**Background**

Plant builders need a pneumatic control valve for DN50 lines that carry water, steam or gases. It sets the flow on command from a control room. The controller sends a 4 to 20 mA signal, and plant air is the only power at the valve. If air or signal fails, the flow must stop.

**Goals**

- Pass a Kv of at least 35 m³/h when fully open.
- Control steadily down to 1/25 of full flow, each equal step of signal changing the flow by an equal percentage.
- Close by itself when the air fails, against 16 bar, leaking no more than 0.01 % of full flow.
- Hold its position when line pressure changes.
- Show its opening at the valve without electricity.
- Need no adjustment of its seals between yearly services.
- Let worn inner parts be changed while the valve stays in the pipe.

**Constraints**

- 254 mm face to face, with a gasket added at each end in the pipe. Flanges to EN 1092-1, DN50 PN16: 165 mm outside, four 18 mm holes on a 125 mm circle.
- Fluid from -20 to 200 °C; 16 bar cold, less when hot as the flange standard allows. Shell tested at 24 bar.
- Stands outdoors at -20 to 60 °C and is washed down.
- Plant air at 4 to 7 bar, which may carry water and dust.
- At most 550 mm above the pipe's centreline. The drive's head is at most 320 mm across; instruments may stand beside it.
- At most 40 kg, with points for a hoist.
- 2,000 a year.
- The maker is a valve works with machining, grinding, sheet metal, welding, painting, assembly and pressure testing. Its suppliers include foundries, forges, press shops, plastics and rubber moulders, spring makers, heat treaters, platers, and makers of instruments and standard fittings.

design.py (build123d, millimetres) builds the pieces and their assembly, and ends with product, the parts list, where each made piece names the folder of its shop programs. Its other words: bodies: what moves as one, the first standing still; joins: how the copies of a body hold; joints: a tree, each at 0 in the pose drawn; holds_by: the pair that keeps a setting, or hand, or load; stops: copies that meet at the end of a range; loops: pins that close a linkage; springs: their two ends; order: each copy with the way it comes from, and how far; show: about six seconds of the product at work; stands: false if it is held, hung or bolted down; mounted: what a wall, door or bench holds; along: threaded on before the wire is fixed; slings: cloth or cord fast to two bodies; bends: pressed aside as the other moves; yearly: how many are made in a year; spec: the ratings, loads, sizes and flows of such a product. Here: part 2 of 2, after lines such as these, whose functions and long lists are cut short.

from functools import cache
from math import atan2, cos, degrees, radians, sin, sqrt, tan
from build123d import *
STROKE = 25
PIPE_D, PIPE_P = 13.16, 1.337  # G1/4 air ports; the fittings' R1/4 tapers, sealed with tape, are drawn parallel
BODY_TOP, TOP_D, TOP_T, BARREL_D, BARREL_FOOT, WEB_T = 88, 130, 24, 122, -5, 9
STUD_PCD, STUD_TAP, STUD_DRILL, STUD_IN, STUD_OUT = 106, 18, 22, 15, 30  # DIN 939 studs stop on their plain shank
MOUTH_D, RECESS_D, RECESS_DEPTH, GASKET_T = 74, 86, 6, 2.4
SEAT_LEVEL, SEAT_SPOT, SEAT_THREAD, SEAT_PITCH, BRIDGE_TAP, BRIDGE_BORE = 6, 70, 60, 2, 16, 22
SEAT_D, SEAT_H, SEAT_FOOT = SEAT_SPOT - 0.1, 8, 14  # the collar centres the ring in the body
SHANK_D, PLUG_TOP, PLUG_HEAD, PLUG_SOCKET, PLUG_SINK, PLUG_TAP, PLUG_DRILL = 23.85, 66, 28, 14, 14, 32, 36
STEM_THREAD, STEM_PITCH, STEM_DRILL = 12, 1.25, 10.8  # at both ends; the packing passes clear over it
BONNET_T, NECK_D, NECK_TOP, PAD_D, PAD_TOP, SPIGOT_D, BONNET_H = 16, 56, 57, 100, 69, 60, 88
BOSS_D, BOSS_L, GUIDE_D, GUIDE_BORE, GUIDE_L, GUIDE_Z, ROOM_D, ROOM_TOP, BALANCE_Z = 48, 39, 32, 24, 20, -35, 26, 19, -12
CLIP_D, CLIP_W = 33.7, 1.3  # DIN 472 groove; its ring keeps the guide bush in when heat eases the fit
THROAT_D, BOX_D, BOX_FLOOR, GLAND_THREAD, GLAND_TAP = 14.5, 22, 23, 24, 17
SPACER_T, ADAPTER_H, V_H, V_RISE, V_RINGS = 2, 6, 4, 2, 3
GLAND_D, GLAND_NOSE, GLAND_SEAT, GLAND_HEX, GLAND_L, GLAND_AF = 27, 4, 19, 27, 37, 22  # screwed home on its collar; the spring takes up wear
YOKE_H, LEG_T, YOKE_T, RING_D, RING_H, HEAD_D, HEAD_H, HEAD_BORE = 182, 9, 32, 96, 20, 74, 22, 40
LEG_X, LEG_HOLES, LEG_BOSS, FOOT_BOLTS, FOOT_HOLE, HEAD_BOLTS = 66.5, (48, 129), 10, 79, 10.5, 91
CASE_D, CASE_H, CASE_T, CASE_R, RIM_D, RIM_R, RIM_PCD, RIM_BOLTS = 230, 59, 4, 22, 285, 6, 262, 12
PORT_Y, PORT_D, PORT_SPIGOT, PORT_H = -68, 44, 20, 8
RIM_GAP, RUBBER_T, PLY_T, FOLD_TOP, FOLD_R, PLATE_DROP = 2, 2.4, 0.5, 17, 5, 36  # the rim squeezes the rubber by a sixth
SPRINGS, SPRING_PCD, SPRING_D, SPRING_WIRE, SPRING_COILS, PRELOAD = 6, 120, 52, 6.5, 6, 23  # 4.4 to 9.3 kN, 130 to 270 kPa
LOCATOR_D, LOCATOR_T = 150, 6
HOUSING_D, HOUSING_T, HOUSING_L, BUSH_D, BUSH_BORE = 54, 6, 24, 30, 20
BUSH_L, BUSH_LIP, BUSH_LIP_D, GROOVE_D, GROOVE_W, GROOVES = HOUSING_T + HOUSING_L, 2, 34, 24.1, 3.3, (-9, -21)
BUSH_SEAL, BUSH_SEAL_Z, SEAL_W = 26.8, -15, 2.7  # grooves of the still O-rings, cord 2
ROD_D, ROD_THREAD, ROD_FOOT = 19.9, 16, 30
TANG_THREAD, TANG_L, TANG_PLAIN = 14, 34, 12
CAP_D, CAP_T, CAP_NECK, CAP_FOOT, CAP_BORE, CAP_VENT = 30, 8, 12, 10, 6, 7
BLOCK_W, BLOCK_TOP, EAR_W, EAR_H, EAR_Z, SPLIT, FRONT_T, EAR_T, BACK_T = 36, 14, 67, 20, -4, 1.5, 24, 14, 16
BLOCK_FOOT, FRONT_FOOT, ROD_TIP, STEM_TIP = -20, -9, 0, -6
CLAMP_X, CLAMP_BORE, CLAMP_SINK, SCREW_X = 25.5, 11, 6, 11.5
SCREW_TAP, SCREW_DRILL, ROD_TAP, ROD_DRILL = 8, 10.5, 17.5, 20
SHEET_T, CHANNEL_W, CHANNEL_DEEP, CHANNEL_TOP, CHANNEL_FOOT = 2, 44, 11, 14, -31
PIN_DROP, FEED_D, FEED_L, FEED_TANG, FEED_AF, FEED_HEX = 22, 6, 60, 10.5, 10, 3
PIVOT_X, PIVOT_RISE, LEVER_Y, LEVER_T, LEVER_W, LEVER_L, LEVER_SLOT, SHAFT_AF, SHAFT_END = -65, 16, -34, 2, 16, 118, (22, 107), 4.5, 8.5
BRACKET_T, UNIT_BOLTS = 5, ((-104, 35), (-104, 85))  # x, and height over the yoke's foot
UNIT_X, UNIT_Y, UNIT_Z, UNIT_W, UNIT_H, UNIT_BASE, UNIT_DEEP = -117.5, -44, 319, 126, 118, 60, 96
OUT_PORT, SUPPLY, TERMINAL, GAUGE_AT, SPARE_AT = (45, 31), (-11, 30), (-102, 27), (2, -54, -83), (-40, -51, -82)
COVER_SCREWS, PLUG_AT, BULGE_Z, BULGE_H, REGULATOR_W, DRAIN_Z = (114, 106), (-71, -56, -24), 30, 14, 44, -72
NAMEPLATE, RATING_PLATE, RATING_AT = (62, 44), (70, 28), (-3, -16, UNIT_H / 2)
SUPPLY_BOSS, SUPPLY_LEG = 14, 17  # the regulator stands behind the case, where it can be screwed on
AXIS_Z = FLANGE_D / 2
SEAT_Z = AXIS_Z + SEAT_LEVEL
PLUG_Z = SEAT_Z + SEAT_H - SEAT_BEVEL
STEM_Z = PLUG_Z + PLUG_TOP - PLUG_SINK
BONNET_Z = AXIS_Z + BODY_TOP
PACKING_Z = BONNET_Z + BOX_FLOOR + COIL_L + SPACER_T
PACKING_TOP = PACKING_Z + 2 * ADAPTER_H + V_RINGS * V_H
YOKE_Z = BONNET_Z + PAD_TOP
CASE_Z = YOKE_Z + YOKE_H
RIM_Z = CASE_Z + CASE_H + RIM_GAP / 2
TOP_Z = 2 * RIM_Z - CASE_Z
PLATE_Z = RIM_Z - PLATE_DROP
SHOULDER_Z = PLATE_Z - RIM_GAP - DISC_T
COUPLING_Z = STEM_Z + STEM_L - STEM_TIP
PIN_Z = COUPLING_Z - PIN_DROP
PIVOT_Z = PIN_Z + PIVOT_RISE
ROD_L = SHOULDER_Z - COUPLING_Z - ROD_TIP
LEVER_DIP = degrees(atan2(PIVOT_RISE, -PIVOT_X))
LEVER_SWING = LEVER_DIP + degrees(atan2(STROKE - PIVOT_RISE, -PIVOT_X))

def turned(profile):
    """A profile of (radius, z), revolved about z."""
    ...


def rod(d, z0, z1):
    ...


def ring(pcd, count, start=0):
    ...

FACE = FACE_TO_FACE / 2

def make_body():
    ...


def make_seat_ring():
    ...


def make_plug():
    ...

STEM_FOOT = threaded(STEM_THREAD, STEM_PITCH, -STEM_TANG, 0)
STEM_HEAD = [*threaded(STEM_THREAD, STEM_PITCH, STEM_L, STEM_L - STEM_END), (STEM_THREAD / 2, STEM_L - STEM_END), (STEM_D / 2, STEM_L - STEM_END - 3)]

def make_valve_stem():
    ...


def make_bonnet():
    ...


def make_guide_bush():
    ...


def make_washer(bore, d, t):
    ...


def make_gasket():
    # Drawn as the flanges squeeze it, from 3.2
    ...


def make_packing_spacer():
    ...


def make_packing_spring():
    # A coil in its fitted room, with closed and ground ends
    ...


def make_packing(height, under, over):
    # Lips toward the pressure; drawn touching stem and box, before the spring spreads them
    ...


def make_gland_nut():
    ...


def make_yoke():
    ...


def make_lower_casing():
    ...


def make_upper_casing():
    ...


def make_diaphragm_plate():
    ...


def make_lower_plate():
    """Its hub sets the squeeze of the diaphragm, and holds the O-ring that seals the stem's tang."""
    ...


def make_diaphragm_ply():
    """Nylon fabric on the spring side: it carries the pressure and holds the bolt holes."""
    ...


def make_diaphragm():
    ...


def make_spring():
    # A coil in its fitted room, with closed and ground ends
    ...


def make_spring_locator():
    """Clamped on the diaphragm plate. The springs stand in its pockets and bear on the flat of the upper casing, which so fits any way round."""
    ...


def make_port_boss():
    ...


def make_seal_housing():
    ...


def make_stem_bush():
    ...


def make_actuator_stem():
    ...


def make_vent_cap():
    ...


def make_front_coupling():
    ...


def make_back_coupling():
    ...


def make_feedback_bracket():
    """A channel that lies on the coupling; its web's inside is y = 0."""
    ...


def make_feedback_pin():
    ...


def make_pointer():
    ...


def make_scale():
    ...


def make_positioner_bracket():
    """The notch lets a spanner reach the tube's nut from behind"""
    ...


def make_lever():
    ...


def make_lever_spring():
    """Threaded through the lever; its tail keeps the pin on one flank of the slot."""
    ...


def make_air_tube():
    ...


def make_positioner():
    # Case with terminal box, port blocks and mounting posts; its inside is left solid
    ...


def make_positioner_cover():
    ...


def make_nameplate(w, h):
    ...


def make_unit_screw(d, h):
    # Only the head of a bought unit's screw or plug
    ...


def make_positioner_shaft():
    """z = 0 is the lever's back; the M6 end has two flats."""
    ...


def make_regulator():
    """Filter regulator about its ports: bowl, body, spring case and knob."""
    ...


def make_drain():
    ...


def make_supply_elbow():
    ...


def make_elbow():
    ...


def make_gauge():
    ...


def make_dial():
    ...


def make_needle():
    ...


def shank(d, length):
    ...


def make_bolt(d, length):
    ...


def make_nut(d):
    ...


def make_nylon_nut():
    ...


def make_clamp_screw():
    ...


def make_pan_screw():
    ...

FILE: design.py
def make_retaining_ring():
    with BuildPart() as part:
        add(make_washer(CLIP_D - 4.8, CLIP_D, 1.2))
        Box(CLIP_D, 8, 3, align=(Align.MIN, Align.CENTER, Align.CENTER), mode=Mode.SUBTRACT)
    return part.part


def make_weld_bolt():
    with BuildPart() as part:
        add([rod(22, 0, 5), shank(12, 40)])
    return part.part


def make_eye_bolt():
    with BuildPart() as part:
        add([turned([(0, 0), (8.5, 0), (8.5, 3), (5, 7), (0, 7)]), shank(8, 25)])
        with Locations((0, 0, 17.5)):
            Torus(10.8, 3.3, rotation=(90, 0, 0))
    return part.part

if __name__ == "__main__":
    FLIP, TO_FRONT, TO_BACK = Rot(180, 0, 0), Rot(90, 0, 0), Rot(-90, 0, 0)
    unit, coupling = Pos(UNIT_X, UNIT_Y, UNIT_Z), Pos(0, 0, COUPLING_Z)
    pivot = Pos(PIVOT_X, LEVER_Y, PIVOT_Z) * TO_FRONT * Rot(0, 0, -LEVER_DIP)
    supply = unit * Pos(-UNIT_W / 2 - SUPPLY_BOSS - SUPPLY_LEG, *SUPPLY)
    regulator = supply * Pos(0, SUPPLY_LEG + REGULATOR_W / 2, 0)
    bush = Pos(0, 0, CASE_Z + CASE_T + HOUSING_T)
    sheet_screws = [coupling * Pos(x, y, 0) * way for y, way in ((BACK_T + SHEET_T, TO_BACK), (-FRONT_T - SHEET_T, TO_FRONT)) for x in (-SCREW_X, SCREW_X)]
    gauge = unit * Pos(*GAUGE_AT) * TO_FRONT
    studs, rim, springs = ring(STUD_PCD, 4, 45), ring(RIM_PCD, RIM_BOLTS, -30), ring(SPRING_PCD, SPRINGS)
    rim_top, rim_under, face = RIM_Z + RIM_GAP / 2 + CASE_T, RIM_Z - RIM_GAP / 2 - CASE_T, -YOKE_T / 2 - BRACKET_T
    bracket_bolts = [Pos(-LEG_X, face, YOKE_Z + z) * TO_FRONT for z in LEG_HOLES] + [Pos(x, -YOKE_T / 2, YOKE_Z + z) * TO_BACK for x, z in UNIT_BOLTS]
    m12_nut, m8_nut, m8_washer, m8_bolt, pan_screw = make_nut(12), make_nut(8), make_washer(8.4, 16, 1.6), make_bolt(8, 25), make_pan_screw()
    boss, elbow, cover_screw = make_port_boss(), make_elbow(), make_unit_screw(8, 3.5)
    assembly = Compound(children=[
        Pos(0, 0, AXIS_Z) * make_body(),  # Body-1
        Pos(0, 0, SEAT_Z) * make_seat_ring(),  # Seat ring-1
        Pos(0, 0, PLUG_Z) * make_plug(),  # Plug-1
        Pos(0, 0, STEM_Z) * make_valve_stem(),  # Valve stem-1
        Pos(0, 0, AXIS_Z + BODY_TOP - RECESS_DEPTH) * make_gasket(),  # Gasket-1
        Pos(0, 0, BONNET_Z) * make_bonnet(),  # Bonnet-1
        Pos(0, 0, BONNET_Z + GUIDE_Z) * make_guide_bush(),  # Guide bush-1
        Pos(0, 0, BONNET_Z + GUIDE_Z - CLIP_W) * make_retaining_ring(),  # Retaining ring-1
        *[Pos(x, y, BONNET_Z + STUD_OUT) * shank(12, STUD_IN + STUD_OUT) for x, y in studs],  # Stud
        *[Pos(x, y, BONNET_Z + BONNET_T) * m12_nut for x, y in studs],  # Bonnet nut
        Pos(0, 0, BONNET_Z + BOX_FLOOR) * make_packing_spring(),  # Packing spring-1
        *[Pos(0, 0, z) * make_packing_spacer() for z in (PACKING_Z - SPACER_T, PACKING_TOP)],  # Packing spacer
        Pos(0, 0, PACKING_Z) * make_packing(ADAPTER_H, 0, V_RISE),  # Lower adapter-1
        *[Pos(0, 0, PACKING_Z + ADAPTER_H + k * V_H) * make_packing(V_H, V_RISE, V_RISE) for k in range(V_RINGS)],  # V-ring
        Pos(0, 0, PACKING_TOP - ADAPTER_H) * make_packing(ADAPTER_H, V_RISE, 0),  # Upper adapter-1
        Pos(0, 0, BONNET_Z + BONNET_H - GLAND_SEAT) * make_gland_nut(),  # Gland nut-1
        Pos(0, 0, YOKE_Z) * make_yoke(),  # Yoke-1
        *[Pos(x, y, YOKE_Z + RING_H) * make_bolt(10, 45) for x, y in ring(FOOT_BOLTS, 2, 90)],  # Yoke bolt
        *[Pos(x, y, BONNET_Z + NECK_TOP) * FLIP * make_nut(10) for x, y in ring(FOOT_BOLTS, 2, 90)],  # Yoke nut
        Pos(0, 0, CASE_Z) * make_lower_casing(),  # Lower casing-1
        Pos(0, 0, CASE_Z + CASE_T) * make_seal_housing(),  # Seal housing-1
        bush * make_stem_bush(),  # Stem bush-1
        *[bush * Pos(0, 0, z) * Torus(11.25, 1.25) for z in GROOVES],  # O-ring
        bush * Pos(0, 0, BUSH_SEAL_Z) * Torus(14.2, 1),  # Bush seal-1
        Pos(0, PORT_Y, CASE_Z + CASE_T) * boss,  # Port boss-1
        Pos(0, 0, TOP_Z - CASE_T) * FLIP * boss,  # Port boss-2
        *[Pos(x, y, CASE_Z + CASE_T) * make_weld_bolt() for x, y in ring(HEAD_BOLTS, 2)],  # Weld bolt
        *[Pos(x, y, CASE_Z - HEAD_H) * FLIP * m12_nut for x, y in ring(HEAD_BOLTS, 2)],  # Casing nut
        Pos(0, 0, SHOULDER_Z) * make_actuator_stem(),  # Actuator stem-1
        Pos(0, 0, SHOULDER_Z) * make_lower_plate(),  # Lower plate-1

        Pos(0, 0, PLATE_Z - SEAL_W / 2) * Torus(8, 1),  # Tang seal-1
        Pos(0, 0, RIM_Z) * make_diaphragm(),  # Diaphragm-1
        Pos(0, 0, RIM_Z) * make_diaphragm_ply(),  # Diaphragm ply-1
        Pos(0, 0, PLATE_Z) * make_diaphragm_plate(),  # Diaphragm plate-1
        Pos(0, 0, PLATE_Z + CASE_T) * make_spring_locator(),  # Spring locator-1
        Pos(0, 0, PLATE_Z + CASE_T + LOCATOR_T) * make_nut(TANG_THREAD),  # Plate nut-1
        *[Pos(x, y, PLATE_Z + CASE_T) * make_spring() for x, y in springs],  # Spring
        Pos(0, 0, TOP_Z) * FLIP * make_upper_casing(),  # Upper casing-1
        Pos(0, 0, TOP_Z) * make_vent_cap(),  # Vent cap-1
        *[Pos(x, y, rim_top) * Rot(0, 0, 30 * k + 60) * m8_bolt for k, (x, y) in enumerate(rim) if k % 6 and k % 4 != 1],  # Rim bolt
        *[Pos(x, y, rim_top) * Rot(0, 0, 30 * k + 60) * make_bolt(8, 70) for k, (x, y) in enumerate(rim) if k % 4 == 1],  # Long rim bolt
        Pos(*rim[0], rim_top) * Rot(0, 0, 35) * make_eye_bolt(),  # Lifting eye-1
        Pos(*rim[6], rim_top) * Rot(0, 0, 85) * make_eye_bolt(),  # Lifting eye-2
        *[Pos(x, y, rim_under) * FLIP * m8_washer for x, y in rim],  # Rim washer
        *[Pos(x, y, rim_under - 1.6) * Rot(0, 0, 30 * k + 60) * FLIP * m8_nut for k, (x, y) in enumerate(rim)],  # Rim nut
        coupling * make_front_coupling(),  # Front coupling-1
        coupling * make_back_coupling(),  # Back coupling-1
        *[coupling * Pos(x, CLAMP_SINK - EAR_T, EAR_Z) * TO_FRONT * make_clamp_screw() for x in (-CLAMP_X, CLAMP_X)],  # Clamp screw
        coupling * Pos(0, 0, BLOCK_TOP) * make_washer(17, 30, 3),  # Stem washer-1
        coupling * Pos(0, 0, BLOCK_TOP + 3) * make_nut(16),  # Lock nut-1
        coupling * Pos(0, BACK_T + SHEET_T, 0) * TO_FRONT * make_pointer(),  # Pointer-1
        *[place * make_washer(5.3, 10, 0.5) for place in sheet_screws],  # Spring washer
        *[place * Pos(0, 0, 0.5) * pan_screw for place in sheet_screws[:2]],  # Pointer screw
        Pos(-LEG_X, YOKE_T / 2, YOKE_Z) * Rot(0, 0, 180) * TO_FRONT * make_scale(),  # Scale-1
        *[Pos(-LEG_X, YOKE_T / 2 + SHEET_T, YOKE_Z + z) * TO_BACK * make_bolt(8, 12) for z in LEG_HOLES],  # Scale bolt
        coupling * Pos(0, -FRONT_T, 0) * make_feedback_bracket(),  # Feedback bracket-1
        *[place * Pos(0, 0, 0.5) * pan_screw for place in sheet_screws[2:]],  # Feedback screw
        Pos(0, -FRONT_T - SHEET_T, PIN_Z) * TO_FRONT * make_feedback_pin(),  # Feedback pin-1
        Pos(0, -FRONT_T, PIN_Z) * TO_BACK * make_nylon_nut(),  # Pin nut-1
        Pos(0, -YOKE_T / 2, YOKE_Z) * TO_FRONT * make_positioner_bracket(),  # Positioner bracket-1
        *[place * m8_washer for place in bracket_bolts],  # Bracket washer

        *[place * Pos(0, 0, 1.6) * make_bolt(8, 20) for place in bracket_bolts],  # Bracket bolt
        unit * make_positioner(),  # Positioner-1
        unit * make_positioner_cover(),  # Positioner cover-1
        unit * Pos(0, -UNIT_DEEP - BULGE_H, BULGE_Z - UNIT_H / 2) * TO_FRONT * make_nameplate(*NAMEPLATE),  # Nameplate-1
        unit * Pos(*RATING_AT) * make_nameplate(*RATING_PLATE),  # Rating plate-1
        *[unit * Pos(0, -UNIT_BASE - 12, 0) * TO_FRONT * place * cover_screw for place in GridLocations(*COVER_SCREWS, 2, 2)],  # Cover screw
        *[unit * Pos(*at) * TO_FRONT * make_unit_screw(10, 1.5) for at in (PLUG_AT, SPARE_AT)],  # Port plug
        unit * Pos(TERMINAL[0] - 3, -77, TERMINAL[1] + 28) * TO_FRONT * make_unit_screw(4, 3),  # Cap lock-1
        pivot * make_positioner_shaft(),  # Positioner shaft-1
        pivot * make_lever(),  # Lever-1
        pivot * FLIP * make_nylon_nut(),  # Lever nut-1
        pivot * make_lever_spring(),  # Lever spring-1
        gauge * make_gauge(),  # Gauge-1
        gauge * Pos(0, 0, 22) * make_dial(),  # Dial-1
        gauge * Pos(0, 0, 22.6) * Rot(0, 0, 215) * make_needle(),  # Needle-1
        gauge * Pos(0, 0, 25) * rod(36, 0, 1.5),  # Gauge glass-1
        supply * make_supply_elbow(),  # Supply elbow-1
        regulator * make_regulator(),  # Regulator-1
        *[regulator * Pos(0, 0, 23) * place * cover_screw for place in GridLocations(41, 41, 2, 2)],  # Regulator screw
        regulator * Pos(0, 0, DRAIN_Z) * make_drain(),  # Drain-1
        Pos(0, PORT_Y, CASE_Z) * Rot(0, 180, 0) * elbow,  # Elbow-1
        unit * Pos(OUT_PORT[0], 0, OUT_PORT[1]) * TO_BACK * Rot(0, 0, 180) * elbow,  # Elbow-2
        Pos() * make_air_tube(),  # Air tube-1
    ])


def made(name, material, finish, *threads, **more):
    return {name: {"folder": name.lower().replace(" ", "_"), "material": material, "finish": finish, "threads": list(threads), **more}}


def bought(name, what, finish, *threads, **more):
    return {name: {"bought": what, "finish": finish, **({"threads": list(threads)} if threads else {}), **more}}


def thread(male, d, pitch, start, end):
    start, end = ([0, 0, p] if isinstance(p, (int, float)) else list(p) for p in (start, end))
    return {"male": male, "d": d, "pitch": pitch, "from": start, "to": end}


def copies(name, count, first=1):
    return [f"{name}-{k}" for k in range(first, count + 1)]


def put(names, way=None, travel=0, **more):
    return {"put": [names] if isinstance(names, str) else names, **({"from": way, "travel": travel} if way else {}), **more}


ABOVE, BELOW, FRONT, BACK, LEFT = [0, 0, 1], [0, 0, -1], [0, -1, 0], [0, 1, 0], [-1, 0, 0]
SS304, SS316 = "stainless steel 304", "stainless steel 316"  # body and bonnet are CF8, the casting grade of 304, solution annealed
S235, S355, DC01 = "mild steel S235", "structural steel S355", "steel DC01"  # the casings are of the forming grade S355MC
BRIGHT, ZINC, BLUE, BLACK = "stainless steel", "zinc steel", "#0a64b4 paint", "#17171a paint"
POSITIONER, REGULATOR, GAUGE = "electro-pneumatic positioner, linear, 4-20 mA", "air filter regulator G1/4", "pressure gauge 40 mm, 6 bar, G1/8 back"
PACKING = "PTFE V-ring packing 14 x 22"
# Each half of the coupling carries half of each thread; they are listed as whole
HALF_NUTS = [thread(False, ROD_THREAD, 1.5, BLOCK_TOP, BLOCK_TOP - ROD_TAP), thread(False, STEM_THREAD, STEM_PITCH, BLOCK_TOP - ROD_DRILL, BLOCK_FOOT)]
POST_Y = -UNIT_Y - YOKE_T / 2 - BRACKET_T
POSITIONER_PORTS = [
    *[thread(False, 8, 1.25, *[(x - UNIT_X, y, z + YOKE_Z - UNIT_Z) for y in (POST_Y, POST_Y - 18)]) for x, z in UNIT_BOLTS],
    thread(False, PIPE_D, PIPE_P, *[(OUT_PORT[0], y, OUT_PORT[1]) for y in (0, -12)]),
    thread(False, PIPE_D, PIPE_P, *[(x - UNIT_W / 2 - SUPPLY_BOSS, *SUPPLY) for x in (0, 12)]),
    thread(False, 9.73, 0.907, GAUGE_AT, Vector(GAUGE_AT) + (0, 11, 0))]
DIAPHRAGM = ["Diaphragm ply-1", "Diaphragm-1"]
POSITIONER_PARTS = ["Positioner-1", "Positioner cover-1", "Nameplate-1", "Rating plate-1", *copies("Cover screw", 4), *copies("Port plug", 2), "Cap lock-1", "Positioner shaft-1"]

made_pieces = {
    **made("Body", SS304, BRIGHT, thread(False, SEAT_THREAD, SEAT_PITCH, SEAT_LEVEL, SEAT_LEVEL - BRIDGE_TAP),
           *[thread(False, 12, 1.75, (x, y, BODY_TOP), (x, y, BODY_TOP - STUD_TAP)) for x, y in ring(STUD_PCD, 4, 45)]),
    **made("Seat ring", SS316, BRIGHT, thread(True, SEAT_THREAD, SEAT_PITCH, -SEAT_FOOT, -2 * SEAT_PITCH)),
    **made("Plug", SS316, BRIGHT, thread(False, STEM_THREAD, STEM_PITCH, PLUG_TOP - PLUG_SINK, PLUG_TOP - PLUG_TAP)),
    **made("Valve stem", SS316, BRIGHT, *[thread(True, STEM_THREAD, STEM_PITCH, end[0][1], end[2][1]) for end in (STEM_FOOT, STEM_HEAD)]),
    **made("Bonnet", SS304, BRIGHT, thread(False, GLAND_THREAD, 1.5, BONNET_H, BONNET_H - GLAND_TAP)),
    **made("Guide bush", "stainless steel 420", BRIGHT),
    **made("Packing spacer", SS304, BRIGHT),
    **made("Packing spring", "stainless spring steel 301", BRIGHT),
    **made("Gland nut", "stainless steel 303", BRIGHT, thread(True, GLAND_THREAD, 1.5, GLAND_NOSE, GLAND_SEAT - 3)),
    **made("Yoke", "ductile iron", BLUE),
    **made("Lower casing", S355, BLUE),
    **made("Upper casing", S355, BLUE),
    **made("Seal housing", S235, BLUE),
    **made("Stem bush", "phosphor bronze", "bronze"),
    **made("Port boss", S235, BLUE, thread(False, PIPE_D, PIPE_P, -CASE_T, PORT_H)),
    **made("Actuator stem", SS304, BRIGHT, thread(True, ROD_THREAD, 1.5, -ROD_L, ROD_FOOT - 3 - ROD_L), thread(True, TANG_THREAD, 1.5, TANG_L, TANG_PLAIN)),
    **made("Lower plate", S235, ZINC),
    **made("Diaphragm ply", "fabric", "black fabric"),
    **made("Diaphragm", "rubber NBR", "black rubber"),
    **made("Diaphragm plate", DC01, ZINC),
    **made("Spring locator", S235, ZINC),
    **made("Spring", "spring steel", BLACK),
    **made("Vent cap", "stainless steel 303", BRIGHT, thread(True, PIPE_D, PIPE_P, -CAP_FOOT, -2 * PIPE_P)),
    **made("Front coupling", "steel C45", ZINC, *HALF_NUTS),  # zinc is only the look of both halves: they are plated with zinc-nickel
    **made("Back coupling", "steel C45", ZINC, *HALF_NUTS),
    **made("Pointer", SS304, BRIGHT),
    **made("Scale", SS304, BRIGHT),
    **made("Feedback bracket", SS304, BRIGHT),
    **made("Feedback pin", "stainless steel 303", BRIGHT, thread(True, FEED_D, 1, -FEED_TANG, -2)),
    **made("Positioner bracket", S235, BLACK),
    **made("Lever", SS304, BRIGHT),
    **made("Lever spring", "stainless spring steel 301", BRIGHT, flexible=True),
    **made("Air tube", "copper", "copper"),
}

product = {
    "name": "Pneumatic globe control valve DN50 PN16",
    "yearly": 2000,
    "pieces": {
        **made_pieces,
        **bought("Gasket", "spiral-wound gasket 74 x 85 x 3.2, 304 and graphite", BRIGHT, material=SS304),
        **bought("Retaining ring", "earless retaining ring 32 x 1.2, for a bore", BRIGHT, material=SS316, flexible=True),
        **bought("Stud", "stud DIN 939 M12x30, A2-70", BRIGHT, thread(True, 12, 1.75, 0, 6 - STUD_OUT), thread(True, 12, 1.75, -STUD_OUT, -STUD_OUT - STUD_IN), material=SS304),
        **bought("Bonnet nut", "ISO4032 M12", BRIGHT),
        **bought("Lower adapter", PACKING + ", male adapter", "white plastic", material="PTFE"),
        **bought("V-ring", PACKING + ", ring", "white plastic", material="PTFE"),
        **bought("Upper adapter", PACKING + ", female adapter", "white plastic", material="PTFE"),
        **bought("Yoke bolt", "ISO4017 M10x45", BRIGHT),  # A2-70, like the bonnet that it passes through
        **bought("Yoke nut", "ISO4032 M10", BRIGHT),  # A4-70, with paste against galling
        **bought("O-ring", "ORING 20x2.5", "black rubber", material="rubber NBR"),
        **bought("Bush seal", "ORING 26x2", "black rubber", material="rubber NBR"),
        **bought("Tang seal", "ORING 14x2", "black rubber", material="rubber NBR"),
        **bought("Weld bolt", "weld bolt M12x40", "blackened steel", thread(True, 12, 1.75, -12, -40), material=S235),
        **bought("Casing nut", "ISO4032 M12", "blackened steel"),
        **bought("Plate nut", "ISO4032 M14x1.5", ZINC),
        **bought("Rim bolt", "ISO4017 M8x25", ZINC),
        **bought("Long rim bolt", "ISO4017 M8x70", ZINC),  # undone last, to let the springs out
        **bought("Lifting eye", "eye bolt M8x25", ZINC, thread(True, 8, 1.25, 0, -25), material="steel C45"),
        **bought("Rim washer", "ISO7089 M8", ZINC),
        **bought("Rim nut", "ISO4032 M8", ZINC),
        **bought("Clamp screw", "ISO4762 M6x20", BRIGHT),
        **bought("Stem washer", "ISO7089 M16", ZINC),
        **bought("Lock nut", "ISO4035 M16x1.5", ZINC),
        **bought("Spring washer", "DIN137 M5", BRIGHT),
        **bought("Pointer screw", "ISO7045 M5x8", BRIGHT),
        **bought("Feedback screw", "ISO7045 M5x8", BRIGHT),
        **bought("Scale bolt", "ISO4017 M8x12", BRIGHT),
        **bought("Pin nut", "ISO7040 M6", BRIGHT),
        **bought("Bracket washer", "ISO7089 M8", ZINC),
        **bought("Bracket bolt", "ISO4017 M8x20", ZINC),
        **bought("Lever nut", "ISO7040 M6", BRIGHT),
        **bought("Positioner", POSITIONER, BLACK, *POSITIONER_PORTS, material="aluminium A380", grams=2300),
        **bought("Positioner cover", POSITIONER, BLACK, material="aluminium A380", grams=350),
        **bought("Nameplate", POSITIONER, "#4f6664 paint", grams=5),
        **bought("Rating plate", POSITIONER, "aluminium", grams=3),
        **bought("Cover screw", POSITIONER, BRIGHT),
        **bought("Port plug", POSITIONER, BRIGHT),
        **bought("Cap lock", POSITIONER, BRIGHT),
        **bought("Positioner shaft", POSITIONER, BRIGHT, thread(True, 6, 1, 0, -SHAFT_END)),
        **bought("Gauge", GAUGE, "chrome", thread(True, 9.73, 0.907, 0, -9), grams=60),
        **bought("Dial", GAUGE, "white paint", grams=2),
        **bought("Needle", GAUGE, "black paint"),
        **bought("Gauge glass", GAUGE, "clear", material="glass"),
        **bought("Regulator", REGULATOR, BLACK, thread(False, PIPE_D, PIPE_P, (0, -REGULATOR_W / 2, 0), (0, 11 - REGULATOR_W / 2, 0)), material="aluminium A380", grams=550),
        **bought("Regulator screw", REGULATOR, BRIGHT),
        **bought("Drain", REGULATOR, BRIGHT),
        **bought("Supply elbow", "male elbow R1/4 x R1/4", "nickel", thread(True, PIPE_D, PIPE_P, (SUPPLY_LEG - 2, 0, 0), (SUPPLY_LEG + 9, 0, 0)),
                 thread(True, PIPE_D, PIPE_P, (0, SUPPLY_LEG - 2, 0), (0, SUPPLY_LEG + 9, 0)), material="brass CW617N"),
        **bought("Elbow", "compression elbow R1/4 x 6", "nickel", thread(True, PIPE_D, PIPE_P, 0, -9), material="brass CW617N"),
    },
    "bodies": {
        "frame": ["Body-1"],
        "stem": ["Plug-1", "Valve stem-1", "Actuator stem-1", "Lower plate-1", "Tang seal-1", "Diaphragm plate-1", "Spring locator-1", "Plate nut-1",
                 "Front coupling-1", "Back coupling-1", *copies("Clamp screw", 2), "Stem washer-1", "Lock nut-1", "Pointer-1", *copies("Pointer screw", 2),
                 "Feedback bracket-1", *copies("Feedback screw", 2), *copies("Spring washer", 4), "Feedback pin-1", "Pin nut-1"],
        "lever": ["Positioner shaft-1", "Lever-1", "Lever nut-1", "Lever spring-1"],
    },
    "joins": [
        ["Valve stem-1", "Plug-1", "weld"],  # screwed home, then locked by a small TIG seam
        ["Diaphragm-1", "Diaphragm ply-1", "overmould"],
        ["Guide bush-1", "Bonnet-1", "press"], ["Stem bush-1", "Seal housing-1", "press"],
        *[[name, "Lower casing-1", "weld"] for name in ("Seal housing-1", "Port boss-1", "Weld bolt-1", "Weld bolt-2")],  # airtight TIG seams
        ["Port boss-2", "Upper casing-1", "weld"],
        ["Retaining ring-1", "Bonnet-1", "snap"],
        ["Seat ring-1", "Body-1", "glue"], ["Plate nut-1", "Actuator stem-1", "glue"],  # screwed tight; sealant and threadlocker in the threads
        ["Air tube-1", "Elbow-1", "crimp"], ["Air tube-1", "Elbow-2", "crimp"],  # olives that the fittings' nuts squeeze
        ["Needle-1", "Gauge-1", "press"],  # it turns with the pressure on a spindle inside the gauge
    ],
    "joints": [
        {"name": "lift", "type": "slide", "on": "frame", "moves": "stem", "at": [0, 0, COUPLING_Z], "axis": ABOVE, "range": [0, STROKE], "holds_by": "load"},  # air against the springs
        {"name": "feedback", "type": "hinge", "on": "frame", "moves": "lever", "at": [PIVOT_X, LEVER_Y, PIVOT_Z], "axis": FRONT, "range": [0, LEVER_SWING]},
    ],
    "stops": [{"joint": "lift", "at": 0, "between": ["Plug-1", "Seat ring-1"]}, {"joint": "lift", "at": STROKE, "between": ["Diaphragm plate-1", "Upper casing-1"]}],
    "loops": [{"between": ["lever", "stem"], "type": "slot", "at": [0, LEVER_Y - LEVER_T / 2, PIN_Z], "axis": FRONT,
               "along": [cos(radians(LEVER_DIP)), 0, -sin(radians(LEVER_DIP))]}],
    "slings": [[name, "frame", "stem"] for name in DIAPHRAGM],  # rubber on fabric, which rolls between casing and plate
    "bends": [["Lever spring-1", "Feedback pin-1"]],
    "springs": [{"copy": f"Spring-{k}", "from": ["stem", [x, y, PLATE_Z + CASE_T]], "to": ["frame", [x, y, TOP_Z - CASE_T]]}
                for k, (x, y) in enumerate(ring(SPRING_PCD, SPRINGS), 1)],
    "order": [
        put("Body-1"), put("Seat ring-1", ABOVE, 120), put(copies("Stud", 4), ABOVE, 30), put("Gasket-1", ABOVE, 50),
        {"group": "trim", "steps": [put("Plug-1"), put("Valve stem-1", ABOVE, 40)]},
        put("@trim", ABOVE, 140),
        {"group": "bonnet", "steps": [put("Bonnet-1"), put("Guide bush-1", BELOW, 30), put("Retaining ring-1", BELOW, 10)]},
        put("@bonnet", ABOVE, 200),
        *[put(f"Bonnet nut-{k}", path=[[0, 0, 15], [x, y, 0]]) for k, (x, y) in enumerate(ring(STUD_PCD, 4, 45), 1)],
        *[put(name, ABOVE, 130) for name in ("Packing spring-1", "Packing spacer-1", "Lower adapter-1", *copies("V-ring", V_RINGS), "Upper adapter-1",
                                            "Packing spacer-2", "Gland nut-1")],
        {"group": "lower", "steps": [
            put("Lower casing-1"), put(["Seal housing-1", "Port boss-1", *copies("Weld bolt", 2)], ABOVE, 110),
            {"group": "bush", "steps": [put("Stem bush-1"), put("O-ring-2", BELOW, 20), put("O-ring-1", ABOVE, 20), put("Bush seal-1", BELOW, 20)]},
            put("@bush", ABOVE, 100), put("Elbow-1", BELOW, 50)]},
        {"group": "piston", "steps": [
            put("Diaphragm plate-1"), put("Spring locator-1", ABOVE, 70),
            {"group": "diaphragm", "steps": [put("Diaphragm ply-1"), put("Diaphragm-1", BELOW, 70)]}, put("@diaphragm", BELOW, 70),
            {"group": "stem", "steps": [put("Actuator stem-1"), put("Lower plate-1", ABOVE, 40), put("Tang seal-1", ABOVE, 40)]},
            put("@stem", BELOW, 50), put("Plate nut-1", ABOVE, 70)]},
        {"group": "upper", "steps": [put("Upper casing-1"), put("Port boss-2", BELOW, 80)]},

        {"group": "actuator", "steps": [
            put("Yoke-1"), put("@lower", ABOVE, 60), *[put(f"Casing nut-{k}", path=[[0, 0, -19], [0, 80, 0]]) for k in (1, 2)],
            put("@piston", ABOVE, 180), put(copies("Spring", SPRINGS), ABOVE, 80),
            put("@upper", ABOVE, 80),  # the three long rim bolts draw it down against the springs, and let it up again for service
            put([*copies("Long rim bolt", 3), *copies("Rim bolt", RIM_BOLTS - 5), *copies("Lifting eye", 2)], ABOVE, 90),
            put(copies("Rim washer", RIM_BOLTS), BELOW, 70), put(copies("Rim nut", RIM_BOLTS), BELOW, 70), put("Vent cap-1", ABOVE, 20),
            put("Lock nut-1", path=[[0, 0, -32], [0, 80, 0]]), put("Stem washer-1", path=[[0, 0, -24], [0, 80, 0]])]},
        put("@actuator", ABOVE, 100),  # air holds its stem 25 below the upper stop until the coupling is clamped
        *[put(f"Yoke bolt-{k}", path=[[0, 0, 48], [0, y, 0]]) for k, y in ((1, 120), (2, -120))],
        *[put(f"Yoke nut-{k}", path=[[0, 0, -15], [0, y, 0]]) for k, y in ((1, 60), (2, -60))],
        put("Back coupling-1", BACK, 60), put("Front coupling-1", FRONT, 60), put(copies("Clamp screw", 2), FRONT, 60),
        put(["Pointer-1", "Scale-1"], BACK, 50), put(copies("Spring washer", 2), BACK, 50), put([*copies("Pointer screw", 2), *copies("Scale bolt", 2)], BACK, 50),
        {"group": "feedback", "steps": [put("Feedback bracket-1"), put("Feedback pin-1", FRONT, 20), put("Pin nut-1", BACK, 20)]},
        put("@feedback", FRONT, 60), put(copies("Spring washer", 4, 3), FRONT, 60), put(copies("Feedback screw", 2), FRONT, 60),
        put("Positioner bracket-1", FRONT, 80), put(copies("Bracket washer", 2), FRONT, 80), put(copies("Bracket bolt", 2), FRONT, 80),
        {"group": "positioner", "steps": [
            put(POSITIONER_PARTS), put("Elbow-2", BACK, 40),
            {"group": "lever", "steps": [put("Lever-1"), put("Lever spring-1", in_place="threaded")]},
            put("@lever", BACK, 40), put("Lever nut-1", BACK, 30), put(["Gauge-1", "Dial-1", "Needle-1", "Gauge glass-1"], FRONT, 70)]},
        put("@positioner", FRONT, 130), put(copies("Bracket washer", 4, 3), BACK, 60), put(copies("Bracket bolt", 4, 3), BACK, 60),
        put("Air tube-1", LEFT, 200), put("Supply elbow-1", LEFT, 100), put(["Regulator-1", *copies("Regulator screw", 4), "Drain-1"], BACK, 40),
    ],
    "show": [{"move": {"lift": STROKE}, "seconds": 2}, {"move": {"lift": 10}, "seconds": 1.2}, {"move": {"lift": 17}, "seconds": 1}, {"move": {"lift": 0}, "seconds": 1.8}],
    "stands": False,
    "mounted": ["Body-1"],
    "spec": {
        "size": [None, None, 560],
        "grams": 35000,
        "mates": [["Body-1", "PCD 125"]],
        "loads": [{"in": "Body-1", "bar": 16}, {"in": "Lower casing-1", "bar": 4}],
        # The springs shut against the whole 16 bar. The bore is that of a ring gap, by area
        "flows": [{"of": "water", "bar": 16, "in": [3 - FACE, 0, AXIS_Z], "out": [FACE - 3, 0, AXIS_Z], "open": {"lift": STROKE}, "shut": {"lift": 0}, "bore": 35},
                  {"of": "air", "bar": 4, "in": [UNIT_X + OUT_PORT[0], UNIT_Y - 5, UNIT_Z + OUT_PORT[1]], "out": [0, PORT_Y, CASE_Z + 16], "bore": 3}],
    },
}
